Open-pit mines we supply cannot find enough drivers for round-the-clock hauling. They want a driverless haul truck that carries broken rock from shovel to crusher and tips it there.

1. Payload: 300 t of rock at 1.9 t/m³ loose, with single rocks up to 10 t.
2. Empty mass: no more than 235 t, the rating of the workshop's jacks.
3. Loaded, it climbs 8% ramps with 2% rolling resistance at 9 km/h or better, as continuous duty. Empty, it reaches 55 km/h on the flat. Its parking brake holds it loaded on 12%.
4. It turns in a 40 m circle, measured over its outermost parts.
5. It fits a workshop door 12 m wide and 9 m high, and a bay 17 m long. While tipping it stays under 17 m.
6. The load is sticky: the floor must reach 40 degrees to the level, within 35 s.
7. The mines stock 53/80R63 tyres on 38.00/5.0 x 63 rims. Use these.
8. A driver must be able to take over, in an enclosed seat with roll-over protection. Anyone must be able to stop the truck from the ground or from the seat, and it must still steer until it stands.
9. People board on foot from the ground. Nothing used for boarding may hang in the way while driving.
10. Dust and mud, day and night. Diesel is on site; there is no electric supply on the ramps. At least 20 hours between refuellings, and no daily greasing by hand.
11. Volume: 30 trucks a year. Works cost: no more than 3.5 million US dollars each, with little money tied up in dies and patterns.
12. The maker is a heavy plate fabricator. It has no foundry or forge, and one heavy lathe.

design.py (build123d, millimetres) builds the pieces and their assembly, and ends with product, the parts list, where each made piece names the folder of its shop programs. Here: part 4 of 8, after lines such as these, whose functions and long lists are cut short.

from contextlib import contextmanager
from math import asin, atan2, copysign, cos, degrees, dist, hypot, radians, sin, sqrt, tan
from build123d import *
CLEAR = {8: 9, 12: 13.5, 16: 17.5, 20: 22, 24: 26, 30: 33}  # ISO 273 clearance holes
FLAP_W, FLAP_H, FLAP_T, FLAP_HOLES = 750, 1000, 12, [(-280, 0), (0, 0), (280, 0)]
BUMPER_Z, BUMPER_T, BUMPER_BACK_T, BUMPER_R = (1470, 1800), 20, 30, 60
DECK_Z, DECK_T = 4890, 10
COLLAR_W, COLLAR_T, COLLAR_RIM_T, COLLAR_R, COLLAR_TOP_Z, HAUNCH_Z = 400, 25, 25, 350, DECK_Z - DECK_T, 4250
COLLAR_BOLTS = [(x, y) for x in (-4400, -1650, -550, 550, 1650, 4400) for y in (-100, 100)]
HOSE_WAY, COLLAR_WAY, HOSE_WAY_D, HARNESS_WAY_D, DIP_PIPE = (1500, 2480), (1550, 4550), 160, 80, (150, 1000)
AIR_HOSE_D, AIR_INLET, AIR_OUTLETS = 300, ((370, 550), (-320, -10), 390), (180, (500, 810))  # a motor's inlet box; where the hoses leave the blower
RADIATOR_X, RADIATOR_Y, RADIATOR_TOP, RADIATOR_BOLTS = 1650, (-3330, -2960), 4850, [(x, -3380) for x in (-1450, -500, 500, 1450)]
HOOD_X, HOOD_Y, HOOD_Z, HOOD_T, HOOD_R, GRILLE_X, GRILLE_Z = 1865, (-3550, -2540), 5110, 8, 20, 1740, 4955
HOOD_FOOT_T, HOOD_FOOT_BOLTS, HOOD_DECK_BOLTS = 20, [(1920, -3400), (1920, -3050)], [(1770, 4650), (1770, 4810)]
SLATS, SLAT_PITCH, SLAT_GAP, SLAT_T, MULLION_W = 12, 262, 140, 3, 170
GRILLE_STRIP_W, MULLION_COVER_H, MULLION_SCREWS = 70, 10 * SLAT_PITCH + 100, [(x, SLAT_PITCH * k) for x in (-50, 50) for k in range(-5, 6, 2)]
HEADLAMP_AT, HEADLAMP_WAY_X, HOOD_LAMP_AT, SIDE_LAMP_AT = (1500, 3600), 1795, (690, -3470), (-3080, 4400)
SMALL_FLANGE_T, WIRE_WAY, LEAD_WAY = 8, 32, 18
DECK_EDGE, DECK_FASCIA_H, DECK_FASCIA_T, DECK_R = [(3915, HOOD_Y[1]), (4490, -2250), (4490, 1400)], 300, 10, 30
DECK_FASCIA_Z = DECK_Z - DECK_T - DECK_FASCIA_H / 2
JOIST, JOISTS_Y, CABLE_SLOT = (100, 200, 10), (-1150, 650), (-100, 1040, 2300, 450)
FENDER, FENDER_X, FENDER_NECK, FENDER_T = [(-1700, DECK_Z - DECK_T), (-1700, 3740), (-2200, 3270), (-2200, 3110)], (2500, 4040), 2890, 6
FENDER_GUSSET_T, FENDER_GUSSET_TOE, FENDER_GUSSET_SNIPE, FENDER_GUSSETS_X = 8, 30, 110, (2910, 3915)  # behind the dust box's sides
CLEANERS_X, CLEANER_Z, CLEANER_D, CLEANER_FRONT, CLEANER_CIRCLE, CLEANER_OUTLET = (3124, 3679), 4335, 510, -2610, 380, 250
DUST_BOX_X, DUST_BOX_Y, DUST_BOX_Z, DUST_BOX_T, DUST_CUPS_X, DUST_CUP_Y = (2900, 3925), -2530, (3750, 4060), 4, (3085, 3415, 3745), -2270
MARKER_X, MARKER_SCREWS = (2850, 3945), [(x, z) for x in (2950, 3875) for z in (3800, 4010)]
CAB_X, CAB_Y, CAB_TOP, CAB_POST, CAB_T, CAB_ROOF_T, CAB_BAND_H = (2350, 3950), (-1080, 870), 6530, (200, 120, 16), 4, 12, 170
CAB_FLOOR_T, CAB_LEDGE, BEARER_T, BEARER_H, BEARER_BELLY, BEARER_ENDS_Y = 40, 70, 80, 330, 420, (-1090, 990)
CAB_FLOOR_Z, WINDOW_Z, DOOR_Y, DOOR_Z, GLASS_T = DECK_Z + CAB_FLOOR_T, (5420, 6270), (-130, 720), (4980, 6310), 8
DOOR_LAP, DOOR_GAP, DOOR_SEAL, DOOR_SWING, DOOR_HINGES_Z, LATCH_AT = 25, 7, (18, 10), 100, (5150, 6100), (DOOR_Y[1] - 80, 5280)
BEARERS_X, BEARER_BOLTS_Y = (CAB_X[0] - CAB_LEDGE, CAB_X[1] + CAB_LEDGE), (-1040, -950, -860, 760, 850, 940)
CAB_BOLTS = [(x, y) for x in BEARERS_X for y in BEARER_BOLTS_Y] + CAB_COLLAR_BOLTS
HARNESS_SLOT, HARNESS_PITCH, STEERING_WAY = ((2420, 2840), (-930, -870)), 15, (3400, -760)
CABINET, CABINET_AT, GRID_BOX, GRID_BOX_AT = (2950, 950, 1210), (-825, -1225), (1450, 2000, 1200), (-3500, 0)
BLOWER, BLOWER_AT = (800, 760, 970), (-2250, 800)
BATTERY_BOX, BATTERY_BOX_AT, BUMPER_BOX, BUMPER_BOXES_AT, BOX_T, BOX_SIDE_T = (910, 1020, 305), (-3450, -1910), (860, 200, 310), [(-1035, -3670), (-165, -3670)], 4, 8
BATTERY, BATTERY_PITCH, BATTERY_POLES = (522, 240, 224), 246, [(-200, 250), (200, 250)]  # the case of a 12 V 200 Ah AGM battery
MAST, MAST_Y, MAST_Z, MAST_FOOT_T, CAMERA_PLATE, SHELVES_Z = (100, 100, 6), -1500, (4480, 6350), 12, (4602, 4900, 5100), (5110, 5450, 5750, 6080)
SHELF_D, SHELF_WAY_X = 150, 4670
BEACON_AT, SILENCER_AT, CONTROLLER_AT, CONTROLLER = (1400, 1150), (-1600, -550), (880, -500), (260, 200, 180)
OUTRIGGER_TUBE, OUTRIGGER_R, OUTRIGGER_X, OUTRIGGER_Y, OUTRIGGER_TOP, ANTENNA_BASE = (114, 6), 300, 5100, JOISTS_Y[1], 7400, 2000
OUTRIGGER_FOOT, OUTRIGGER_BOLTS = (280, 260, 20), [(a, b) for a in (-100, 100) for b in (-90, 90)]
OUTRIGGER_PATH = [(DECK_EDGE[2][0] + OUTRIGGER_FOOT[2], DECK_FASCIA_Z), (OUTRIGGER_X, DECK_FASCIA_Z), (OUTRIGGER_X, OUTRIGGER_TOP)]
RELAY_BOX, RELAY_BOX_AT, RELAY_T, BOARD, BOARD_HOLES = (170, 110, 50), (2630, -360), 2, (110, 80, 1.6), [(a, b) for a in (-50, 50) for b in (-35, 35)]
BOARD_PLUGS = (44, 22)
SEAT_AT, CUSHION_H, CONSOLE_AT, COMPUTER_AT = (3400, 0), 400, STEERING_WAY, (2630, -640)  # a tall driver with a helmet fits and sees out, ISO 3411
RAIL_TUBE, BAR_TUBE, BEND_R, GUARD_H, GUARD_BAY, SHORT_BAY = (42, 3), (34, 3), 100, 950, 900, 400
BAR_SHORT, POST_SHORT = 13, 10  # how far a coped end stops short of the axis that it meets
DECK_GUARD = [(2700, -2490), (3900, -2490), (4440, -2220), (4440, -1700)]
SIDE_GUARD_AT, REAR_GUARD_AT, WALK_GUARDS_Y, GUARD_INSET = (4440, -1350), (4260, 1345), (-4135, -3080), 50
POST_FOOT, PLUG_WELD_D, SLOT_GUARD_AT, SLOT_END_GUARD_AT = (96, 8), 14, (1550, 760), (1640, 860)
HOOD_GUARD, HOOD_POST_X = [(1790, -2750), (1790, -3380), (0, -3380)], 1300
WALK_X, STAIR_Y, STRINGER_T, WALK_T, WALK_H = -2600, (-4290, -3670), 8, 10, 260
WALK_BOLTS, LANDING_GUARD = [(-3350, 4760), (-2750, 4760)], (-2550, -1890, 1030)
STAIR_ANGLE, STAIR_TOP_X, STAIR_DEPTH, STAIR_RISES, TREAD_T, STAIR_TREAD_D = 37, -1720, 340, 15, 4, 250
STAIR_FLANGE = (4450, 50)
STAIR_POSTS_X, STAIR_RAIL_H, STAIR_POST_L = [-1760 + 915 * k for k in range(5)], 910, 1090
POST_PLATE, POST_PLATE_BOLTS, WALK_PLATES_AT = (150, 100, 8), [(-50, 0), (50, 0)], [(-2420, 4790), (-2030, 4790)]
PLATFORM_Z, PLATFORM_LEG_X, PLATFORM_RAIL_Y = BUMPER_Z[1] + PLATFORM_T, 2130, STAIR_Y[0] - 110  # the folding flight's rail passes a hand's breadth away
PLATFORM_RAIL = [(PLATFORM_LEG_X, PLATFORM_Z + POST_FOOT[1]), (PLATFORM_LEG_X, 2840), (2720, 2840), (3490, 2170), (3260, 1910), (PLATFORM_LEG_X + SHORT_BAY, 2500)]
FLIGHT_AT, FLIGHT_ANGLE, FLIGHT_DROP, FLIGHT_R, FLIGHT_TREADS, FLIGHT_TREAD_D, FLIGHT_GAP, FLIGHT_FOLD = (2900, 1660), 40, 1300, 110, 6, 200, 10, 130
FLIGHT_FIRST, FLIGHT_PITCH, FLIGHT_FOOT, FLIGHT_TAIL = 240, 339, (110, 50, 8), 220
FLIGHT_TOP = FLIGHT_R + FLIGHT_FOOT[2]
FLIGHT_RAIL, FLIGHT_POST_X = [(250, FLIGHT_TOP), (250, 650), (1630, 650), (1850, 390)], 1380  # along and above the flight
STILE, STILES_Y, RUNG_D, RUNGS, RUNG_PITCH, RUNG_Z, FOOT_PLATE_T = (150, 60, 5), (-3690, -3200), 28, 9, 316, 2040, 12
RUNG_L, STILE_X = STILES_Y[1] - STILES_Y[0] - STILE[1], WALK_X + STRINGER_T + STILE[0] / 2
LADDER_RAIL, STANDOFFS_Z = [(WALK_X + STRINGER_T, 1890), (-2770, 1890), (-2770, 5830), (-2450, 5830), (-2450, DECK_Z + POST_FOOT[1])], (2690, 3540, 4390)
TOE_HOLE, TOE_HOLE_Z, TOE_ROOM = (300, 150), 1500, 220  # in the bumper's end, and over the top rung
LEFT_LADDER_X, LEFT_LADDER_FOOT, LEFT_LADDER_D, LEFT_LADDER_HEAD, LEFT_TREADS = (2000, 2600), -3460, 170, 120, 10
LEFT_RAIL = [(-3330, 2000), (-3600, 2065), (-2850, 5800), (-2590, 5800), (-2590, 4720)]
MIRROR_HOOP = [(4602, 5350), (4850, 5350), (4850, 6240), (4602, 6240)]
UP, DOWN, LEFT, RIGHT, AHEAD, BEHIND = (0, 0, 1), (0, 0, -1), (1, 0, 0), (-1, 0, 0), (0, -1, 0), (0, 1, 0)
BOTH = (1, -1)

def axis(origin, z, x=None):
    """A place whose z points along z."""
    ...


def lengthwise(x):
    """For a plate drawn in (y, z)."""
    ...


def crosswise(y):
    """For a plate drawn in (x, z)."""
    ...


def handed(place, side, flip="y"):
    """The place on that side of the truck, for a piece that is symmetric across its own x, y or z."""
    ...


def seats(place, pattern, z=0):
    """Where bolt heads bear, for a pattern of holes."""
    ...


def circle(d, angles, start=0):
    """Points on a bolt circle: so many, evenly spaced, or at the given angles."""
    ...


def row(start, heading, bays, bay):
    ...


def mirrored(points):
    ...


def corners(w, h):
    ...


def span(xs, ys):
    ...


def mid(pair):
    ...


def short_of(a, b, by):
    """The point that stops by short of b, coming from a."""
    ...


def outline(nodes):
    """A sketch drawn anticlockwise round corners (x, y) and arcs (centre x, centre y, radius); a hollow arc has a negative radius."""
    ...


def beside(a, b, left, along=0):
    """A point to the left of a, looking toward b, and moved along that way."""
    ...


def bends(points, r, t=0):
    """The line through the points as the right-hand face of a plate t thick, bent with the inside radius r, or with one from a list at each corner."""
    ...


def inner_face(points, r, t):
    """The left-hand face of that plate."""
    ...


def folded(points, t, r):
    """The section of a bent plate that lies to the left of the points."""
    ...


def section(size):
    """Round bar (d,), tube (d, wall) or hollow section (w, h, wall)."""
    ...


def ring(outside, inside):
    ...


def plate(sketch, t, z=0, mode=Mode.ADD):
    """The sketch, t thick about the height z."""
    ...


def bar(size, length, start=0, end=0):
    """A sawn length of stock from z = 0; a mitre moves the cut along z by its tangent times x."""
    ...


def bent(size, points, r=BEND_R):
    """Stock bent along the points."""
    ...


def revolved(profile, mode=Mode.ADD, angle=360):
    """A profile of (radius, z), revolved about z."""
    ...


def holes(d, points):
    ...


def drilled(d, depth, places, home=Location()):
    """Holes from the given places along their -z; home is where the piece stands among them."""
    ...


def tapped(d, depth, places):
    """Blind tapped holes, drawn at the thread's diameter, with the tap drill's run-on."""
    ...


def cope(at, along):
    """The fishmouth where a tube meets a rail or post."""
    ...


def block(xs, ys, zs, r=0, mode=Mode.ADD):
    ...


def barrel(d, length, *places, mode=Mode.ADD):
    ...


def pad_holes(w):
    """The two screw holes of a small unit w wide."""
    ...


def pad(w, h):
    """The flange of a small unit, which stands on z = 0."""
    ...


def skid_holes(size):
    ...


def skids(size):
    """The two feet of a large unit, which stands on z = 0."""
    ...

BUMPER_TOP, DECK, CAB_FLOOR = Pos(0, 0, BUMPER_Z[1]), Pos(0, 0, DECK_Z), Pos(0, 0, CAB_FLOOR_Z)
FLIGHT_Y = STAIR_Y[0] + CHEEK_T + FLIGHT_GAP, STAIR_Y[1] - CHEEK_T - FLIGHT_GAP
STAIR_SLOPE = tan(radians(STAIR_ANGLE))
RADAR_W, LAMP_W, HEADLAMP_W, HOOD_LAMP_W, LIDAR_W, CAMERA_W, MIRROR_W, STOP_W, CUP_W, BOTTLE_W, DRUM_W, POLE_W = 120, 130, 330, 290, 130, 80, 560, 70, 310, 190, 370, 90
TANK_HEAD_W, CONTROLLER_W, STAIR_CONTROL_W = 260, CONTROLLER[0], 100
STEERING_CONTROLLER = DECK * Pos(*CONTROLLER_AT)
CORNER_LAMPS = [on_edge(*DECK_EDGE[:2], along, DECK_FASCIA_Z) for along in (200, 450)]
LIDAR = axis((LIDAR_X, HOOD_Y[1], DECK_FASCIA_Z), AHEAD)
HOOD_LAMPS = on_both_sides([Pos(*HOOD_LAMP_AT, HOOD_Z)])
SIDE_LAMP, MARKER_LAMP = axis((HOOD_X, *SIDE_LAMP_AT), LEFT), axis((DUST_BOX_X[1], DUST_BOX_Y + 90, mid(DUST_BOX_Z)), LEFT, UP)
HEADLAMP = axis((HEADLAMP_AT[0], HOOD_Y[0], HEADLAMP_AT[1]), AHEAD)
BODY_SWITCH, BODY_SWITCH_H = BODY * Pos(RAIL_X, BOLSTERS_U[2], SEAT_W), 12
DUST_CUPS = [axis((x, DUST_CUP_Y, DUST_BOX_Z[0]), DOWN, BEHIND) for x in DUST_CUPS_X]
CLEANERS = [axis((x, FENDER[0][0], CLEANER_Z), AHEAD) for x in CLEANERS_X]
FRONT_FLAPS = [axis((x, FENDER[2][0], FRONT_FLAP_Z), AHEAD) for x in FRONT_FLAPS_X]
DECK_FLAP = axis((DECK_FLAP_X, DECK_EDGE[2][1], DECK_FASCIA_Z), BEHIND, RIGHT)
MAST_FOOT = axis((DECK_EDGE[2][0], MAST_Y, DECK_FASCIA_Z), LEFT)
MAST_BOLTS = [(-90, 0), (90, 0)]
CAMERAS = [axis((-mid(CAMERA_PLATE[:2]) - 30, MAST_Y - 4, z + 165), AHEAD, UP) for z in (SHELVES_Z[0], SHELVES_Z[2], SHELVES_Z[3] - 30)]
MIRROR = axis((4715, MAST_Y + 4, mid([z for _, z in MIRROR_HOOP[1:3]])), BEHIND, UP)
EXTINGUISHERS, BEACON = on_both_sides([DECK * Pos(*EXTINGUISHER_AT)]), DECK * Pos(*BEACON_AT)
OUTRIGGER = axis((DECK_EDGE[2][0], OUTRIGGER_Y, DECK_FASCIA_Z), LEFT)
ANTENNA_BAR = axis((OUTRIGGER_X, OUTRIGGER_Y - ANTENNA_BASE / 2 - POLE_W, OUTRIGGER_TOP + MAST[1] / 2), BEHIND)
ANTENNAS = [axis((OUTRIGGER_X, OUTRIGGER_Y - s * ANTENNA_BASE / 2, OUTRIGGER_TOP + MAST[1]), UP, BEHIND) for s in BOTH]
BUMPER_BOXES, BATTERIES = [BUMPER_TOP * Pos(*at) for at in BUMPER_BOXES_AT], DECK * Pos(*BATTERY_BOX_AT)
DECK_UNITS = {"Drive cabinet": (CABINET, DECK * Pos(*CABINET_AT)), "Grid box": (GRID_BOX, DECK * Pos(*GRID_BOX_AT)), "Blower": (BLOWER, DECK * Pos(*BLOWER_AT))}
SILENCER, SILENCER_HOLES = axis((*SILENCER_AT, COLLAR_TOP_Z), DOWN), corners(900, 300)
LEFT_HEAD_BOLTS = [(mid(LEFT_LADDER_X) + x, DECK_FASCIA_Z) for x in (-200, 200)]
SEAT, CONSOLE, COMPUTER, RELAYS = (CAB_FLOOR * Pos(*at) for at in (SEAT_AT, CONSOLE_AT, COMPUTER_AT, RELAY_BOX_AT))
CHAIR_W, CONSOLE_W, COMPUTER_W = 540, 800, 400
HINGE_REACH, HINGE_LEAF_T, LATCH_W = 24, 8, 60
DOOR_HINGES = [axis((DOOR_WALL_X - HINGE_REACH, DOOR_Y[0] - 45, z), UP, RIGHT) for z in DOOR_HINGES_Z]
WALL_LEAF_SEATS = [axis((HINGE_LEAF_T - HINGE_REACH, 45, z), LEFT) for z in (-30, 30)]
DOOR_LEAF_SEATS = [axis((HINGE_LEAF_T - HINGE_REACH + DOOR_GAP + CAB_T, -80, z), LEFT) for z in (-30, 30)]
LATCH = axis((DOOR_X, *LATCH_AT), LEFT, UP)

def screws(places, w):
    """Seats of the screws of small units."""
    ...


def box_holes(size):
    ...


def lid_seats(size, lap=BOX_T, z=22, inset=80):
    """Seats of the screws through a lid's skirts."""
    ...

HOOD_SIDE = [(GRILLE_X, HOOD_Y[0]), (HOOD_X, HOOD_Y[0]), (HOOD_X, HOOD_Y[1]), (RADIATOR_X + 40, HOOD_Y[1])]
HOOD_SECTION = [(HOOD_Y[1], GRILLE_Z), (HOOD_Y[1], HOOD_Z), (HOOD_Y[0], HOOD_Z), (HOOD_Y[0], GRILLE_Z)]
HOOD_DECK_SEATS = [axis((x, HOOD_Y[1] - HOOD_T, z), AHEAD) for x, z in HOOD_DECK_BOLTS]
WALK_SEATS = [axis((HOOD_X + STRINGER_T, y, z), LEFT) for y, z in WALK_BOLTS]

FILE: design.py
def hood_side(side):
    high = GRILLE_Z - BUMPER_Z[1]
    with BuildPart() as part:
        plate(folded(HOOD_SIDE, HOOD_T, HOOD_R), high, high / 2)
        drilled(CLEAR[16], HOOD_T, HOOD_DECK_SEATS, BUMPER_TOP)
        drilled(8, HOOD_T, seats(SIDE_LAMP, pad_holes(LAMP_W)), BUMPER_TOP)
        drilled(LEAD_WAY, HOOD_T, [SIDE_LAMP, HEADLAMP * Pos(HEADLAMP_WAY_X - HEADLAMP_AT[0], 0)], BUMPER_TOP)
        if side < 0:
            drilled(CLEAR[16], HOOD_T + STRINGER_T, WALK_SEATS, BUMPER_TOP)
            mirror(about=Plane.XZ, mode=Mode.REPLACE)
    return part.part


def make_left_hood_side():
    return hood_side(1)


def make_right_hood_side():
    return hood_side(-1)


def make_hood_top():
    with BuildPart() as part:
        plate(folded(HOOD_SECTION, HOOD_T, HOOD_R), 2 * HOOD_X)
        drilled(8, HOOD_T + SMALL_FLANGE_T, screws(HOOD_LAMPS, HOOD_LAMP_W), lengthwise(0))
        drilled(LEAD_WAY, HOOD_T, HOOD_LAMPS, lengthwise(0))
    return part.part


def make_hood_cap():
    with BuildPart() as part:
        plate(outline(inner_face(HOOD_SECTION, HOOD_R, HOOD_T)), HOOD_T)
    return part.part


def make_hood_foot():
    with BuildPart() as part:
        plate(outline(span((HOOD_X, HOOD_X + 100), (-3460, -2970))), HOOD_FOOT_T)
        holes(CLEAR[20], HOOD_FOOT_BOLTS)
    return part.part


def make_grille_slat():
    with BuildPart() as part:
        plate(folded([(SLAT_GAP, SLAT_PITCH - 8), (0, 70), (0, 0)], SLAT_T, SLAT_T), 2 * GRILLE_X + 70)
    return part.part


MULLION = crosswise(HOOD_Y[0] + HOOD_T / 2) * Pos(0, mid((BUMPER_Z[1], GRILLE_Z)))
MULLION_COVER = crosswise(HOOD_Y[0]) * Pos(0, GRILLE_Z - MULLION_COVER_H / 2)


def make_mullion():
    with BuildPart() as part:
        plate(outline(corners(MULLION_W, GRILLE_Z - BUMPER_Z[1])), HOOD_T)
        drilled(12, HOOD_T, seats(MULLION_COVER, MULLION_SCREWS), MULLION)
    return part.part


def make_mullion_cover():
    with BuildPart() as part:
        plate(outline(corners(MULLION_W, MULLION_COVER_H)), SLAT_T, SLAT_T / 2)
        holes(CLEAR[12], MULLION_SCREWS)
    return part.part


def make_headlamp_bracket():
    """The grille's edge strip, with an arm for the headlamp."""
    edge, tip, (low, high) = GRILLE_X - HEADLAMP_AT[0], -HEADLAMP_W / 2 - 45, (z - HEADLAMP_AT[1] for z in (BUMPER_Z[1], GRILLE_Z))
    strip = edge - GRILLE_STRIP_W
    with BuildPart() as part:
        plate(outline([(edge, low), (edge, high), (strip, high), (strip, 90), (tip, 90), (tip, -90), (strip, -90), (strip, low)]), HOOD_T)
        holes(8, pad_holes(HEADLAMP_W))
    return part.part


# ================================================================ deck and air intakes
DECK_PLAN = [(RADIATOR_X + 40, HOOD_Y[1])] + DECK_EDGE + [(0, DECK_EDGE[2][1])]
DECK_PLATE = Pos(0, 0, DECK_Z - DECK_T / 2)
TAB_SEATS = [axis((x, HOOD_Y[1] - STRINGER_T, z), AHEAD) for x, z in LEFT_HEAD_BOLTS]


def make_deck_plate():
    """Tread plate, drawn smooth and as one sheet"""
    side = bends(DECK_PLAN, DECK_R, DECK_FASCIA_T)[1:-1]
    x, y, w, h = CABLE_SLOT
    posts = [DECK_GUARD[0], DECK_BAR[0], DECK_GUARD[-1]] + row(SIDE_GUARD_AT, BEHIND, 3, GUARD_BAY) + row(REAR_GUARD_AT, RIGHT, 3, GUARD_BAY)
    with BuildPart() as part:
        plate(outline(side + mirrored(side)), DECK_T)
        block((x - w / 2, x + w / 2), (y - h / 2, y + h / 2), (-DECK_T, DECK_T), 80, Mode.SUBTRACT)
        holes(CLEAR[24], COLLAR_BOLTS)
        holes(CLEAR[30], CAB_BOLTS)
        holes(PLUG_WELD_D, posts + mirrored(posts) + row(SLOT_GUARD_AT, RIGHT, 3, GUARD_BAY) + row(SLOT_END_GUARD_AT, BEHIND, 1, SHORT_BAY))
        drilled(CLEAR[20], DECK_T, [seat for size, place in DECK_UNITS.values() for seat in seats(place, skid_holes(size))], DECK_PLATE)
        drilled(CLEAR[12], DECK_T, seats(BATTERIES, box_holes(BATTERY_BOX)) + seats(SILENCER, SILENCER_HOLES), DECK_PLATE)
        drilled(8, DECK_T + SMALL_FLANGE_T, screws(EXTINGUISHERS, BOTTLE_W) + screws([BEACON], POLE_W) + screws([STEERING_CONTROLLER], CONTROLLER_W), DECK_PLATE)
        drilled(WIRE_WAY, DECK_T, [BEACON], DECK_PLATE)
        block(*HARNESS_SLOT, (-DECK_T, DECK_T), 20, Mode.SUBTRACT)
        holes(HARNESS_WAY_D, [STEERING_WAY])
    return part.part


def make_deck_fascia():
    home = Pos(0, 0, DECK_FASCIA_Z)
    with BuildPart() as part:
        plate(folded(DECK_PLAN, DECK_FASCIA_T, DECK_R), DECK_FASCIA_H)
        drilled(CLEAR[16], 30, HOOD_DECK_SEATS + TAB_SEATS + seats(MAST_FOOT, MAST_BOLTS) + seats(OUTRIGGER, OUTRIGGER_BOLTS), home)
        drilled(CLEAR[12], DECK_FASCIA_T, seats(DECK_FLAP, FLAP_HOLES), home)
        drilled(8, DECK_FASCIA_T + SMALL_FLANGE_T, screws(CORNER_LAMPS, LAMP_W) + screws([LIDAR], LIDAR_W), home)
        drilled(WIRE_WAY, DECK_FASCIA_T, CORNER_LAMPS + [LIDAR], home)
    return part.part


def make_deck_joist():
    with BuildPart() as part:
        bar(JOIST, DECK_EDGE[1][0] - DECK_FASCIA_T)
    return part.part


def fender(side):
    home, waist = lengthwise(mid(FENDER_X)), short_of(FENDER[2], FENDER[1], 150)
    width, cut = FENDER_X[1] - FENDER_X[0], FENDER_NECK - FENDER_X[0]
    notch = [beside(waist, FENDER[2], -100), beside(waist, FENDER[2], 100), (FENDER[0][0] + 100, FENDER[1][1]), (FENDER[0][0] + 100, DECK_Z), (waist[0] - 100, DECK_Z)]
    with BuildPart() as part:
        plate(folded([(FENDER[0][0] + 90, FENDER[0][1])] + FENDER, FENDER_T, 12), width)
        plate(outline(notch), cut, (cut - width) / 2, Mode.SUBTRACT)
        drilled(CLEANER_OUTLET, FENDER_T, CLEANERS, home)
        drilled(CLEAR[12], FENDER_T, [seat for place in CLEANERS for seat in seats(place, circle(CLEANER_CIRCLE, 4, 45))]
                + [seat for place in FRONT_FLAPS for seat in seats(place, FLAP_HOLES)], home)
        if side < 0:
            mirror(about=Plane.XY, mode=Mode.REPLACE)
    return part.part


def make_left_fender():
    return fender(1)


def make_right_fender():
    return fender(-1)

def make_fender_gusset():
    """Braces a fender, with the air cleaners and the dust box that it carries, to the deck and its front joist."""
    front, back, low = FENDER[0][0] + FENDER_T, JOISTS_Y[0] - JOIST[0] / 2, DUST_BOX_Z[0]
    with BuildPart() as part:
        plate(outline([(front, low), (front + FENDER_GUSSET_TOE, low), (back, COLLAR_TOP_Z - JOIST[1] + 2 * JOIST[2]), (back, COLLAR_TOP_Z),
                       (front + FENDER_GUSSET_SNIPE, COLLAR_TOP_Z), (front, COLLAR_TOP_Z - FENDER_GUSSET_SNIPE)]), FENDER_GUSSET_T)
    return part.part


DUST_BOX = [(DUST_BOX_X[0], FENDER[0][0]), (DUST_BOX_X[0], DUST_BOX_Y), (DUST_BOX_X[1], DUST_BOX_Y), (DUST_BOX_X[1], FENDER[0][0])]
CLEANER_NECK = 450


def make_dust_box():
    with BuildPart() as part:
        plate(folded(DUST_BOX, DUST_BOX_T, 8), DUST_BOX_Z[1] - DUST_BOX_Z[0])
        drilled(8, DUST_BOX_T, seats(crosswise(DUST_BOX_Y), MARKER_SCREWS) + seats(MARKER_LAMP, pad_holes(LAMP_W)), Pos(0, 0, mid(DUST_BOX_Z)))
    return part.part


def make_marker_board():
    with BuildPart() as part:
        plate(outline(span(MARKER_X, DUST_BOX_Z)), DUST_BOX_T)
        holes(CLEAR[8], MARKER_SCREWS)
    return part.part


def make_dust_box_lid():
    with BuildPart() as part:
        plate(outline(inner_face(DUST_BOX, 8, DUST_BOX_T)), DUST_BOX_T)
        holes(200, [(x, FENDER[0][0] - CLEANER_NECK) for x in CLEANERS_X])
        block((DUST_BOX_X[0] + 60, DUST_BOX_X[1] - 60), (FENDER[0][0] - 240, FENDER[0][0] - 60), (-DUST_BOX_T, DUST_BOX_T), 40, Mode.SUBTRACT)  # air inlet
    return part.part


def make_dust_box_floor():
    with BuildPart() as part:
        plate(outline(inner_face(DUST_BOX, 8, DUST_BOX_T)), 2 * DUST_BOX_T)
        holes(260, [(x, DUST_CUP_Y) for x in DUST_CUPS_X])
        drilled(8, 2 * DUST_BOX_T + SMALL_FLANGE_T, screws(DUST_CUPS, CUP_W), Pos(0, 0, DUST_BOX_Z[0] + DUST_BOX_T))
    return part.part


def make_air_cleaner():
    length, r = FENDER[0][0] - CLEANER_FRONT, CLEANER_D / 2
    with BuildPart() as part:
        revolved([(0, -60), (CLEANER_OUTLET / 2 - 3, -60), (CLEANER_OUTLET / 2 - 3, 0), (r - 15, 0), (r - 15, length - 60), (r, length - 60), (r, length - 15), (r - 20, length),
                  (80, length), (60, length - 35), (25, length - 35), (25, length - 5), (0, length - 5)])
        block((-r - 20, r + 20), (DUST_BOX_Z[1] - CLEANER_Z, r - 12), (CLEANER_NECK - 150, length - 150), 25)  # housing, which stands on the dust box
        block((-15, 15), (-r - 15, -r + 10), (length - 70, length - 10))  # latch
        drilled(12, 30, seats(axis((0, 0, 0), DOWN), circle(CLEANER_CIRCLE, 4, 45)))
    return part.part


def make_dust_cup():
    with BuildPart() as part:
        pad(CUP_W, CUP_W)
        revolved([(0, 0), (150, 0), (150, 120), (70, 260), (42, 260), (42, 370), (0, 370)])
    return part.part


def make_mud_flap():
    with BuildPart() as part:
        plate(outline(span((-FLAP_W / 2, FLAP_W / 2), (50 - FLAP_H, 50))), FLAP_T, FLAP_T / 2)
        holes(CLEAR[12], FLAP_HOLES)
    return part.part


def make_flap_strap():
    with BuildPart() as part:
        plate(outline(corners(FLAP_W, 80)), FENDER_T, FENDER_T / 2)
        holes(CLEAR[12], FLAP_HOLES)
    return part.part


def box_section(size):
    return [(-size[0] / 2, size[2]), (-size[0] / 2, 0), (size[0] / 2, 0), (size[0] / 2, size[2])]


def box_tray(size):
    with BuildPart() as part:
        plate(folded(box_section(size), BOX_T, BOX_T * 1.5), size[1])
        drilled(CLEAR[12], BOX_T, seats(Pos(0, 0, BOX_T), box_holes(size)), crosswise(0))
    return part.part


def box_side(size, ways=()):
    with BuildPart() as part:
        plate(outline(inner_face(box_section(size), BOX_T * 1.5, BOX_T)), BOX_SIDE_T)
        holes(8, [(seat.position.X, seat.position.Z) for seat in lid_seats(size)[:2]])
        for at in ways:
            holes(WIRE_WAY, [at])
    return part.part


def box_lid(size):
    y, top = size[1] / 2 + BOX_T, size[2] + 2.5 * BOX_T
    with BuildPart() as part:
        plate(folded([(y, top - 45), (y, top), (-y, top), (-y, top - 45)], BOX_T, BOX_T * 1.5), size[0])
        drilled(CLEAR[8], BOX_T, lid_seats(size), lengthwise(0))
    return part.part


def make_battery_tray():
    return box_tray(BATTERY_BOX)


def make_battery_box_front():
    return box_side(BATTERY_BOX)


def make_battery_box_back():
    return box_side(BATTERY_BOX, BATTERY_POLES)


def make_battery_lid():
    return box_lid(BATTERY_BOX)


def make_locker_tray():
    return box_tray(BUMPER_BOX)


def make_locker_side():
    return box_side(BUMPER_BOX)


def make_locker_lid():
    return box_lid(BUMPER_BOX)


def make_batteries():
    """Two pairs in series, strapped down on their tray."""
    (w, d, h), ys = BATTERY, [BATTERY_PITCH * (k - 1.5) for k in range(4)]
    with BuildPart() as part:
        block((-435, 435), (-2 * BATTERY_PITCH, 2 * BATTERY_PITCH), (0, BOX_T))
        for y in ys:
            block((-w / 2, w / 2), (y - d / 2, y + d / 2), (BOX_T, BOX_T + h), 10)
            barrel(20, 30, *[Pos(x, y + d / 4, BOX_T + h) for x, _ in BATTERY_POLES])
        block((-20, 20), (-2 * BATTERY_PITCH, 2 * BATTERY_PITCH), (0, 2 * BOX_T + h))  # strap
        block((w / 2 + 20, w / 2 + 120), (ys[2], ys[3]), (0, 120), 10)  # isolator and main fuse
        holes(CLEAR[12], box_holes(BATTERY_BOX))
    return part.part


def make_drive_cabinet():
    w, d, h = CABINET
    with BuildPart() as part:
        skids(CABINET)
        block((-w / 2, w / 2), (-d / 2, d / 2), (20, h))
        for k in range(4):
            x = (k - 1.5) * w / 4
            block((x - w / 8 + 20, x + w / 8 - 20), (-d / 2 - 15, -d / 2), (100, h - 60))
            block((x + w / 8 - 90, x + w / 8 - 60), (-d / 2 - 45, -d / 2 - 15), (550, 750))
    return part.part


def make_grid_box():
    w, d, h = GRID_BOX
    inlet = axis((0, -d / 2, h / 2 + 10), AHEAD)
    with BuildPart() as part:
        skids(GRID_BOX)
        add(crosswise(d / 2) * extrude(outline([(-w / 2, 20), (w / 2, 20), (w / 2 - 300, h - 300, 300), (300 - w / 2, h - 300, 300)]), d, dir=UP, mode=Mode.PRIVATE))
        barrel(1000, 200, inlet)
        barrel(920, 150, inlet * Pos(0, 0, 50), mode=Mode.SUBTRACT)
        barrel(380, 200, inlet)
        with Locations(*[Pos(-w / 2, 0, 150 + 130 * k) for k in range(6)]):
            Box(60, d - 300, 70, mode=Mode.SUBTRACT)  # louvres
    return part.part


def make_blower():
    w, d, h = BLOWER
    with BuildPart() as part:
        skids(BLOWER)
        block((-w / 2, w / 2), (-d / 2, d / 2), (20, 150))
        barrel(d, 380, axis((0, 0, h - d / 2), LEFT))
        barrel(420, w / 2, axis((0, 0, h - d / 2), RIGHT))
        block((-w / 2 + 60, w / 2), (-200, 200), (150, h - d / 2))
        block((0, w / 2), (0, 2 * AIR_OUTLETS[0]), (150, h))  # outlet box
    return part.part


# ================================================================ cab
CAB_H = CAB_TOP - CAB_ROOF_T - CAB_FLOOR_Z
CAB_BAND = [(0, CAB_Y[0] - 130), (mid((-CAB_X[0], CAB_X[1])) + 50, CAB_Y[0] - 130), (mid((-CAB_X[0], CAB_X[1])) + 50, CAB_Y[1] + 50), (0, CAB_Y[1] + 50)]
SCREEN_X, SIDE_PANES_Y = (CAB_X[0] + CAB_POST[0], CAB_X[1] - CAB_POST[0]), [(DOOR_Y[0] + 100, DOOR_Y[1] - 100), (DOOR_Y[0] - 800, DOOR_Y[0] - 150)]
RELAY_COVER_HOLES = [(0, -RELAY_BOX[1] / 2 - 18), (0, RELAY_BOX[1] / 2 + 18)]
RELAY_WAYS = [axis((s * RELAY_BOX[0] / 2, y, 25), (s, 0, 0)) for s in BOTH for y in (-BOARD_PLUGS[1], BOARD_PLUGS[1])]
RELAY_HOLES = [(15 - RELAY_BOX[0] / 2, 0), (RELAY_BOX[0] / 2 - 15, 0)]


def window(along):
    block(along, WINDOW_Z, (-CAB_T, CAB_T), 50, Mode.SUBTRACT)


def make_cab_floor():
    home = CAB_FLOOR * Pos(0, 0, -CAB_FLOOR_T / 2)
    units = seats(SEAT, pad_holes(CHAIR_W)) + seats(CONSOLE, pad_holes(CONSOLE_W)) + seats(COMPUTER, pad_holes(COMPUTER_W)) + seats(RELAYS, RELAY_HOLES + RELAY_COVER_HOLES)
    with BuildPart() as part:
        plate(outline(span((BEARERS_X[0] - 55, BEARERS_X[1] + 55), (CAB_Y[0] - 20, BEARER_ENDS_Y[1] + 10))), CAB_FLOOR_T)
        holes(HARNESS_WAY_D, [STEERING_WAY])
        block(*HARNESS_SLOT, (-CAB_FLOOR_T, CAB_FLOOR_T), 20, Mode.SUBTRACT)
        holes(CLEAR[30], CAB_BOLTS)
        tapped(8, 16, [home.inverse() * seat for seat in units])
    return part.part


def make_cab_post():
    with BuildPart() as part:
        bar(CAB_POST, CAB_H)
    return part.part


def make_cab_cross_beam():
    """Two of them and two posts make each hoop of the roll-over frame."""
    with BuildPart() as part:
        bar(CAB_POST, CAB_X[1] - CAB_X[0] - 2 * CAB_POST[0])
    return part.part


def make_cab_roof_beam():
    with BuildPart() as part:
        bar(CAB_POST, CAB_Y[1] - CAB_Y[0] - 2 * CAB_POST[1])
    return part.part


CAB_WAY = (HARNESS_SLOT[0][1] + 80, CAB_FLOOR_Z + CAB_POST[0] + 80)


def cab_end(harness_way):
    with BuildPart() as part:
        plate(outline(span(CAB_X, (CAB_FLOOR_Z, CAB_FLOOR_Z + CAB_H))), CAB_T)
        window(SCREEN_X)
        if harness_way:
            holes(HARNESS_WAY_D, [CAB_WAY])
    return part.part


def make_cab_front():
    return cab_end(True)


def make_cab_back():
    return cab_end(False)


def make_cab_side():
    with BuildPart() as part:
        plate(outline(span(CAB_Y, (CAB_FLOOR_Z, CAB_FLOOR_Z + CAB_H))), CAB_T)
        for pane in SIDE_PANES_Y:
            window(pane)
    return part.part


def in_side_view(places):
    return [(place.position.Y, place.position.Z) for place in places]


def on_hinges(leaf_seats):
    return [hinge * seat for hinge in DOOR_HINGES for seat in leaf_seats]


def doorway(wider, z, mode=Mode.ADD):
    block((DOOR_Y[0] - wider, DOOR_Y[1] + wider), (DOOR_Z[0] - wider, DOOR_Z[1] + wider), z, 50 + wider, mode)


def make_cab_door_side():
    with BuildPart() as part:
        plate(outline(span(CAB_Y, (CAB_FLOOR_Z, CAB_FLOOR_Z + CAB_H))), CAB_T)
        doorway(0, (-CAB_T, CAB_T), Mode.SUBTRACT)
        window(SIDE_PANES_Y[1])
        holes(CLEAR[8], in_side_view(on_hinges(WALL_LEAF_SEATS)))
    return part.part


def make_cab_door():
    with BuildPart() as part:
        doorway(DOOR_LAP, (-CAB_T / 2, CAB_T / 2))
        window(SIDE_PANES_Y[0])
        holes(CLEAR[8], in_side_view(on_hinges(DOOR_LEAF_SEATS) + screws([LATCH], LATCH_W)))
        holes(48, [LATCH_AT])
    return part.part


def make_door_seal():
    """At its free height; the shut door squeezes it by 30%."""
    with BuildPart() as part:
        doorway(DOOR_SEAL[0] + 2, (-DOOR_SEAL[1], 0))
        doorway(2, (-DOOR_SEAL[1], 0), Mode.SUBTRACT)
    return part.part


def make_cab_roof():
    side = bends(CAB_BAND, 40, FENDER_T)[1:-1]
    with BuildPart() as part:
        plate(outline(side + mirrored(side)), CAB_ROOF_T)
    return part.part


def make_cab_band():
    with BuildPart() as part:
        plate(folded(CAB_BAND, FENDER_T, 40), CAB_BAND_H)
    return part.part


def make_pane(along):
    w, h = along[1] - along[0] + 50, WINDOW_Z[1] - WINDOW_Z[0] + 50
    with BuildPart() as part:
        block((-w / 2, w / 2), (-h / 2, h / 2), (0, GLASS_T), 75)
    return part.part


def make_hinge_wall_leaf():
    with BuildPart() as part:
        block((-HINGE_REACH, HINGE_LEAF_T - HINGE_REACH), (-10, 65), (-55, 55))
        for low in (-55, 25.2):
            block((-HINGE_REACH, 0), (-10, 10), (low, low + 29.8))
            barrel(24, 29.8, Pos(0, 0, low))
        barrel(12, 110, Pos(0, 0, -55))
        drilled(CLEAR[8], HINGE_LEAF_T, WALL_LEAF_SEATS)
    return part.part


def make_hinge_door_leaf():
    face = DOOR_GAP + CAB_T - HINGE_REACH
    with BuildPart() as part:
        block((face, face + HINGE_LEAF_T), (-100, -22), (-55, 55))
        block((face, face + HINGE_LEAF_T), (-22, 0), (-25, 25))
        barrel(24, 50, Pos(0, 0, -25))
        holes(12.2, [(0, 0)])
        drilled(CLEAR[8], HINGE_LEAF_T, DOOR_LEAF_SEATS)
    return part.part


def make_latch_case():
    with BuildPart() as part:
        pad(LATCH_W, 70)
        holes(20.2, [(0, 0)])
    return part.part


def make_latch_lever():
    """A knob outside; inside a handle, and a tongue whose ramps draw the door onto its seal."""
    behind = DOOR_GAP + CAB_T
    side = [(5, behind), (22, behind + 5), (22, behind + 20)]
    with BuildPart() as part:
        revolved([(0, -45), (22, -45), (22, -0.2), (10, -0.2), (10, SMALL_FLANGE_T + 0.2), (20, SMALL_FLANGE_T + 0.2), (20, 60), (0, 60)])
        add(crosswise(-60) * extrude(outline(side + mirrored(side)), DOOR_Y[1] - LATCH_AT[0] - 35, dir=UP, mode=Mode.PRIVATE))
        block((-15, 15), (-75, 0), (behind + 10, behind + 20))
        block((-12, 12), (0, 120), (42, 60), 8)
    return part.part


def make_seat():
    with BuildPart() as part:
        pad(CHAIR_W, 400)
        block((-180, 180), (-180, 180), (0, 300), 40)
        block((-250, 250), (-260, 240), (300, CUSHION_H), 70)
        block((-250, 250), (140, 270), (CUSHION_H, 1000), 50)
        block((-130, 130), (160, 260), (1000, 1120), 40)
    return part.part


def make_console():
    column = axis((0, 60, 600), (0, 0.6, 0.8))
    with BuildPart() as part:
        pad(CONSOLE_W, 240)
        block((-CONSOLE_W / 2, CONSOLE_W / 2), (-120, 120), (0, 700), 40)
        barrel(70, 260, column)
        barrel(380, 30, column * Pos(0, 0, 260))
        barrel(45, 40, Pos(320, 0, 700))  # stop button
    return part.part


def make_computer():
    with BuildPart() as part:
        pad(COMPUTER_W, 300)
        block((-COMPUTER_W / 2, COMPUTER_W / 2), (-150, 150), (0, 260), 10)
        with Locations(*[Pos(-160 + 40 * k, 0, 260) for k in range(9)]):
            Box(20, 300, 60, mode=Mode.SUBTRACT)
    return part.part


STANDOFF_D, STANDOFF_L = 4.2, 8


def make_relay_tray():
    with BuildPart() as part:
        plate(folded(box_section(RELAY_BOX), RELAY_T, RELAY_T), RELAY_BOX[1] - 1)
        drilled(CLEAR[8], RELAY_T, seats(Pos(0, 0, RELAY_T), RELAY_HOLES), crosswise(0))
        drilled(STANDOFF_D, RELAY_T, seats(Pos(0, 0, RELAY_T), BOARD_HOLES), crosswise(0))
        drilled(LEAD_WAY, RELAY_T, RELAY_WAYS, crosswise(0))
    return part.part


def make_relay_cover():
    y, top = RELAY_BOX[1] / 2 + RELAY_T, RELAY_BOX[2] + 2 * RELAY_T
    side = [(y + 30, RELAY_T), (y, RELAY_T), (y, top)]
    with BuildPart() as part:
        plate(folded(side + mirrored(side), RELAY_T, RELAY_T), RELAY_BOX[0])
        drilled(CLEAR[8], RELAY_T, seats(Pos(0, 0, RELAY_T), RELAY_COVER_HOLES), lengthwise(0))
    return part.part


def make_stop_board():
    with BuildPart() as part:
        plate(outline(corners(*BOARD[:2])), BOARD[2], BOARD[2] / 2)
        holes(3.2, BOARD_HOLES)
    return part.part


def make_standoff():
    with BuildPart() as part:
        plate(ring(STANDOFF_D, 3), STANDOFF_L, STANDOFF_L / 2)
    return part.part


def make_board_screw():
    with BuildPart() as part:
        revolved([(0, -6), (1.5, -6), (1.5, 0), (2.8, 0), (2.8, 1.1), (1.6, 2.4), (0, 2.4)])
    return part.part


# ================================================================ lamps, sensors and other small units
def make_lamp(w, h, lenses):
    with BuildPart() as part:
        pad(w, h)
        block((-w / 2, w / 2), (-h / 2, h / 2), (0, 70), 15)
        for k in range(lenses):
            x = (k + 0.5) * w / lenses - w / 2
            block((x - w / lenses / 2 + 12, x + w / lenses / 2 - 12), (12 - h / 2, h / 2 - 12), (62, 70), 8, Mode.SUBTRACT)
    return part.part


def make_hood_lamp():
    w = HOOD_LAMP_W / 2
    with BuildPart() as part:
        pad(HOOD_LAMP_W, 110)
        add(crosswise(55) * extrude(outline([(-w, 0), (w, 0), (w - 35, 220), (35 - w, 220)]), 110, dir=UP, mode=Mode.PRIVATE))
        for x in (-55, 55):
            block((x - 45, x + 45), (-55, -40), (60, 160), mode=Mode.SUBTRACT)
    return part.part


def make_radar():
    with BuildPart() as part:
        pad(RADAR_W, 120)
        block((-RADAR_W / 2, RADAR_W / 2), (-60, 60), (0, 45), 12)
    return part.part


def make_lidar():
    with BuildPart() as part:
        pad(LIDAR_W, 150)
        block((-55, 55), (-75, -55), (0, 130))
        barrel(116, 130, axis((0, -55, 80), BEHIND))
    return part.part


def make_camera():
    with BuildPart() as part:
        pad(CAMERA_W, 90)
        block((-CAMERA_W / 2, CAMERA_W / 2), (-45, 45), (0, 110), 12)
        barrel(56, 25, Pos(0, 0, 110))
    return part.part


def make_reversing_alarm():
    with BuildPart() as part:
        pad(LAMP_W, 100)
        block((-LAMP_W / 2, LAMP_W / 2), (-50, 50), (0, 70), 12)
        drilled(80, 20, [Pos(0, 0, 70)])
    return part.part


def make_body_switch():
    with BuildPart() as part:
        pad(CAMERA_W, 60)
        block((-CAMERA_W / 2, CAMERA_W / 2), (-30, 30), (0, BODY_SWITCH_H), 6)
    return part.part


def make_mirror():
    with BuildPart() as part:
        pad(MIRROR_W, 60)
        block((-MIRROR_W / 2, MIRROR_W / 2), (-105, 105), (SMALL_FLANGE_T + 20, 90), 40)
        block((-200, 200), (-30, 30), (0, 40))
    return part.part


def make_stop_button():
    with BuildPart() as part:
        pad(STOP_W, 70)
        block((-STOP_W / 2, STOP_W / 2), (-35, 35), (0, 60), 8)
        revolved([(0, 60), (12, 60), (12, 75), (22, 75), (20, 88), (0, 90)])
    return part.part


def make_stair_control():
    """Buttons for up and down, and a key that takes the stair from the computer."""
    with BuildPart() as part:
        pad(STAIR_CONTROL_W, 70)
        block((-STAIR_CONTROL_W / 2, STAIR_CONTROL_W / 2), (-35, 35), (0, 60), 8)
        barrel(24, 12, *[Pos(30 * k, 0, 60) for k in (-1, 0, 1)])
    return part.part


def make_steering_controller():
    w, d, h = CONTROLLER
    with BuildPart() as part:
        pad(w, d)
        block((-w / 2, w / 2), (-d / 2, d / 2), (0, h), 12)
    return part.part


def make_extinguisher():
    with BuildPart() as part:
        pad(BOTTLE_W, 180)
        revolved([(0, 0), (88, 0), (28, 340, 60), (22, 402), (22, 450), (0, 450)])
        block((-70, 40), (-12, 12), (450, 475))
        barrel(12, 330, *seats(Location(), corners(BOTTLE_W - 22, BOTTLE_W - 22)))  # cage
        for z in (130, 330):
            plate(outline(corners(BOTTLE_W - 6, BOTTLE_W - 6)) - outline(corners(BOTTLE_W - 38, BOTTLE_W - 38)), 12, z)
    return part.part


def make_grease_drum():
    with BuildPart() as part:
        pad(DRUM_W, 200)
        revolved([(0, 0), (178, 0), (178, 650), (188, 650), (188, 675), (45, 690), (45, 760), (85, 760), (85, 900), (30, 950), (0, 950)])
        barrel(90, 300, axis((0, -150, 790), BEHIND))
    return part.part


def make_antenna():
    with BuildPart() as part:
        pad(POLE_W, 90)
        revolved([(0, 0), (24, 0), (24, 100), (90, 115), (90, 145), (40, 180), (0, 185)])
    return part.part


def make_outrigger_foot():
    with BuildPart() as part:
        plate(outline(corners(*OUTRIGGER_FOOT[:2])), OUTRIGGER_FOOT[2], OUTRIGGER_FOOT[2] / 2)
        holes(CLEAR[16], OUTRIGGER_BOLTS)
    return part.part


def make_outrigger():
    with BuildPart() as part:
        bent(OUTRIGGER_TUBE, OUTRIGGER_PATH, OUTRIGGER_R)
    return part.part


def make_antenna_bar():
    with BuildPart() as part:
        bar(MAST, ANTENNA_BASE + 2 * POLE_W)
        drilled(8, MAST[2] + SMALL_FLANGE_T, screws(ANTENNAS, POLE_W), ANTENNA_BAR)
    return part.part


def make_beacon():
    with BuildPart() as part:
        pad(POLE_W, 90)
        revolved([(0, 0), (24, 0), (24, 900), (45, 900), (45, 1250), (0, 1265)])
    return part.part


def make_mast():
    with BuildPart() as part:
        bar(MAST, MAST_Z[1] - MAST_Z[0])
    return part.part


def make_mast_foot():
    with BuildPart() as part:
        plate(outline(corners(250, 240)), MAST_FOOT_T, MAST_FOOT_T / 2)
        holes(CLEAR[16], MAST_BOLTS)
    return part.part


def make_camera_plate():
    near, far, low = CAMERA_PLATE
    with BuildPart() as part:
        plate(outline([(-far, MAST_Z[1]), (-far, low), (-near - 130, low), (-near - 130, MAST_Z[0] + 120), (-near, MAST_Z[0]), (-near, MAST_Z[1])]), STRINGER_T)
        drilled(8, STRINGER_T + SMALL_FLANGE_T, screws(CAMERAS, CAMERA_W) + screws([handed(MIRROR, -1)], MIRROR_W), crosswise(MAST_Y))
    return part.part


def make_camera_shelf():
    with BuildPart() as part:
        plate(outline(corners(CAMERA_PLATE[1] - CAMERA_PLATE[0], SHELF_D)), STRINGER_T)
        holes(HARNESS_WAY_D, [(mid(CAMERA_PLATE[:2]) - SHELF_WAY_X, 0)])
    return part.part


def make_mirror_hoop():
    with BuildPart() as part:
        bent(RAIL_TUBE, MIRROR_HOOP)
    return part.part


def make_mirror_strip():
    with BuildPart() as part:
        plate(outline(corners(MIRROR_HOOP[2][1] - MIRROR_HOOP[1][1] - RAIL_TUBE[0], 60)), STRINGER_T, -STRINGER_T / 2)
        holes(8, pad_holes(MIRROR_W))
    return part.part


# ================================================================ railings
def hoop_path(width, height=GUARD_H):
    return [(0, 0), (0, height), (width, height), (width, 0)]


def guard_path(plan, end_leg):
    """A top rail along a plan, with a leg at its start, and at its end if asked."""
    return [(*plan[0], 0)] + [(*p, GUARD_H) for p in plan] + [(*plan[-1], 0)] * end_leg


def flipped(path):
    return [(x, -y, z) for x, y, z in path]


def between_posts(plan):
    return [short_of(plan[1], plan[0], BAR_SHORT), *plan[1:-1], short_of(plan[-2], plan[-1], BAR_SHORT)]


def stair_rail_z(x):
    return DECK_Z + STAIR_RAIL_H - (x - STAIR_TOP_X) * STAIR_SLOPE


def flight_s(x, n):
    """How far along the flight a point n above it lies at the distance x from the hinge."""
    return (x - n * sin(radians(FLIGHT_ANGLE))) / cos(radians(FLIGHT_ANGLE))


DECK_BAR = [(DECK_GUARD[0][0] + GUARD_BAY, DECK_GUARD[0][1])] + DECK_GUARD[1:]
HOOD_BAR = HOOD_GUARD[:2] + [(HOOD_POST_X, HOOD_GUARD[1][1])]
FLIGHT_RAIL_END = (flight_s(FLIGHT_POST_X, FLIGHT_RAIL[-1][1]), FLIGHT_RAIL[-1][1])
PATHS = {"Left deck guard": guard_path(DECK_GUARD, True), "Right deck guard": flipped(guard_path(DECK_GUARD, True)),
         "Left hood guard": guard_path(HOOD_GUARD, False), "Right hood guard": flipped(guard_path(HOOD_GUARD, False)),
         "Long hoop": hoop_path(3 * GUARD_BAY), "Short hoop": hoop_path(SHORT_BAY), "Landing hoop": hoop_path(LANDING_GUARD[1] - LANDING_GUARD[0], LANDING_GUARD[2]),
         "Deck corner bar": between_posts(DECK_BAR), "Hood corner bar": between_posts(HOOD_BAR),
         "Stair rail": [(STAIR_POSTS_X[0], stair_rail_z(STAIR_POSTS_X[0]) - STAIR_POST_L)] + [(x, stair_rail_z(x)) for x in (STAIR_POSTS_X[0], STAIR_POSTS_X[-1] + 60)],
         "Platform rail": PLATFORM_RAIL[:-1] + [short_of(*PLATFORM_RAIL[-2:], 18)], "Flight rail": FLIGHT_RAIL + [short_of(FLIGHT_RAIL[-1], FLIGHT_RAIL_END, 18)]}


def rail(name, size=RAIL_TUBE, copes=()):
    with BuildPart() as part:
        bent(size, PATHS[name])
        for at, along in copes:
            cope((*at, 0), along)
    return part.part


def make_left_deck_guard():
    return rail("Left deck guard")


def make_right_deck_guard():
    return rail("Right deck guard")


def make_left_hood_guard():
    return rail("Left hood guard")


def make_right_hood_guard():
    return rail("Right hood guard")


def make_long_hoop():
    return rail("Long hoop")


def make_short_hoop():
    return rail("Short hoop")


def make_landing_hoop():
    return rail("Landing hoop")


def make_deck_corner_bar():
    return rail("Deck corner bar", BAR_TUBE, [(DECK_BAR[0], UP), (DECK_BAR[-1], UP)])


def make_hood_corner_bar():
    return rail("Hood corner bar", BAR_TUBE, [(HOOD_BAR[0], UP), (HOOD_BAR[-1], UP)])


def make_stair_rail():
    return rail("Stair rail")


def make_platform_rail():
    return rail("Platform rail", copes=[(PLATFORM_RAIL[-1], BEHIND)])


def make_flight_rail():
    return rail("Flight rail", copes=[(FLIGHT_RAIL_END, (-sin(radians(FLIGHT_ANGLE)), cos(radians(FLIGHT_ANGLE)), 0))])

def make_ladder_rail():
    with BuildPart() as part:
        bent(RAIL_TUBE, LADDER_RAIL)
    return part.part


def make_left_ladder_rail():
    with BuildPart() as part:
        bent(RAIL_TUBE, LEFT_RAIL)
    return part.part


def post(height, slope=0, foot=0):
    """Coped at the top to a rail whose axis lies at that height and falls by slope along x."""
    a = radians(slope)
    with BuildPart() as part:
        bar(RAIL_TUBE, height - POST_SHORT / cos(a), -foot, -slope)
        cope((0, 0, height), (cos(a), 0, -sin(a)))
    return part.part


def knee_bar(bay, slope=0):
    """Coped at both ends to upright posts that stand bay apart."""
    a = radians(slope)
    with BuildPart() as part:
        bar(BAR_TUBE, (bay - 2 * BAR_SHORT) / cos(a), -slope, -slope)
        for z in (-BAR_SHORT, bay - BAR_SHORT):
            cope((0, 0, z / cos(a)), (cos(a), 0, -sin(a)))
    return part.part


def make_post_foot():
    with BuildPart() as part:
        plate(section(POST_FOOT[:1]), POST_FOOT[1], POST_FOOT[1] / 2)
    return part.part


def make_slot_kerb():
    """One foot for all posts of the guard before the cable slot."""
    with BuildPart() as part:
        block((-3 * GUARD_BAY - POST_FOOT[0] / 2, POST_FOOT[0] / 2), (-POST_FOOT[0] / 2, POST_FOOT[0] / 2), (0, POST_FOOT[1]), 20)
    return part.part


def make_flight_foot():
    with BuildPart() as part:
        plate(outline(corners(*FLIGHT_FOOT[:2])), FLIGHT_FOOT[2], -FLIGHT_FOOT[2] / 2)
    return part.part


def make_guard_post():
    return post(GUARD_H)


def make_stair_post():
    return post(STAIR_POST_L, STAIR_ANGLE)


def make_platform_post():
    return post(PLATFORM_RAIL[1][1] - PLATFORM_RAIL[0][1])


def make_flight_post():
    return post((FLIGHT_RAIL[1][1] - FLIGHT_TOP) / cos(radians(FLIGHT_ANGLE)), FLIGHT_ANGLE, FLIGHT_ANGLE)


def make_guard_bar():
    return knee_bar(GUARD_BAY)


def make_short_bar():
    return knee_bar(SHORT_BAY)


def make_landing_bar():
    return knee_bar(LANDING_GUARD[1] - LANDING_GUARD[0])


def make_hood_bar():
    return knee_bar(HOOD_POST_X)


def make_stair_bar():
    return knee_bar(STAIR_POSTS_X[1] - STAIR_POSTS_X[0], STAIR_ANGLE)


# ================================================================ walkway, stairs and ladders
WALK_Z = DECK_Z - WALK_T - WALK_H / 2
WALK_PLATES = [axis((x, STAIR_Y[0], z), AHEAD, UP) for x, z in WALK_PLATES_AT]
POST_PLATES_AT = [(x, stair_rail_z(x) - STAIR_POST_L + POST_PLATE[1] / 2) for x in STAIR_POSTS_X]


def make_post_plate():
    with BuildPart() as part:
        plate(outline(corners(*POST_PLATE[:2])), POST_PLATE[2], POST_PLATE[2] / 2)
        holes(CLEAR[12], POST_PLATE_BOLTS)
    return part.part


def make_walkway():
    with BuildPart() as part:
        plate(outline(span((WALK_X, -HOOD_X), (STAIR_Y[0], HOOD_Y[1]))), WALK_T)
    return part.part


def make_walkway_edge():
    with BuildPart() as part:
        plate(folded([(WALK_X, HOOD_Y[1]), (WALK_X, STAIR_Y[0]), (-HOOD_X, STAIR_Y[0])], STRINGER_T, HOOD_R), WALK_H)
        block((WALK_X, WALK_X + STRINGER_T), [mid(STILES_Y) - s * RUNG_L / 2 for s in BOTH], (-WALK_H, RUNG_Z + RUNG_PITCH * (RUNGS - 1) + TOE_ROOM - WALK_Z), mode=Mode.SUBTRACT)
        drilled(12, STRINGER_T, [seat for place in WALK_PLATES for seat in seats(place, POST_PLATE_BOLTS)], Pos(0, 0, WALK_Z))
    return part.part


def make_walkway_bearer():
    with BuildPart() as part:
        plate(outline(span((STAIR_Y[1] - STRINGER_T, HOOD_Y[1]), (WALK_Z - WALK_H / 2, WALK_Z + WALK_H / 2))), STRINGER_T)
        holes(CLEAR[16], WALK_BOLTS)
    return part.part


def make_head_tab():
    with BuildPart() as part:
        plate(outline(span((LEFT_LADDER_X[0] + STRINGER_T, LEFT_LADDER_X[1] - STRINGER_T), (DECK_FASCIA_Z - 80, DECK_Z - WALK_T))), STRINGER_T)
        holes(CLEAR[16], LEFT_HEAD_BOLTS)
    return part.part


def make_stair_stringer():
    run = (DECK_Z - PLATFORM_Z) / STAIR_SLOPE
    with BuildPart() as part:
        plate(outline([(-HOOD_X, DECK_Z), (-HOOD_X, DECK_Z - STAIR_DEPTH + (HOOD_X + STAIR_TOP_X) * STAIR_SLOPE),
                       (STAIR_TOP_X + run - STAIR_DEPTH / STAIR_SLOPE, PLATFORM_Z), (STAIR_TOP_X + run, PLATFORM_Z), (STAIR_TOP_X, DECK_Z)]), STRINGER_T)
        holes(12, [(x + a, z) for x, z in POST_PLATES_AT for a, _ in POST_PLATE_BOLTS])
    return part.part


def make_stair_flange():
    with BuildPart() as part:
        plate(outline(span((0, STAIR_FLANGE[0]), (-STAIR_FLANGE[1] / 2, STAIR_FLANGE[1] / 2))), STRINGER_T)
    return part.part


def tread(depth, width):
    """A channel with its top at y = 0, pierced for grip and drainage."""
    with BuildPart() as part:
        plate(folded([(depth / 2, -40), (depth / 2, 0), (-depth / 2, 0), (-depth / 2, -40)], TREAD_T, TREAD_T * 1.5), width)
        drilled(40, TREAD_T, [axis((x * depth, 0, width * k / 6), BEHIND) for x in (-0.2, 0.2) for k in range(-2, 3)])
    return part.part


def make_stair_tread():
    return tread(STAIR_TREAD_D, STAIR_Y[1] - STAIR_Y[0] - 2 * STRINGER_T)


def make_flight_tread():
    return tread(FLIGHT_TREAD_D, FLIGHT_Y[1] - FLIGHT_Y[0] - 2 * STRINGER_T)
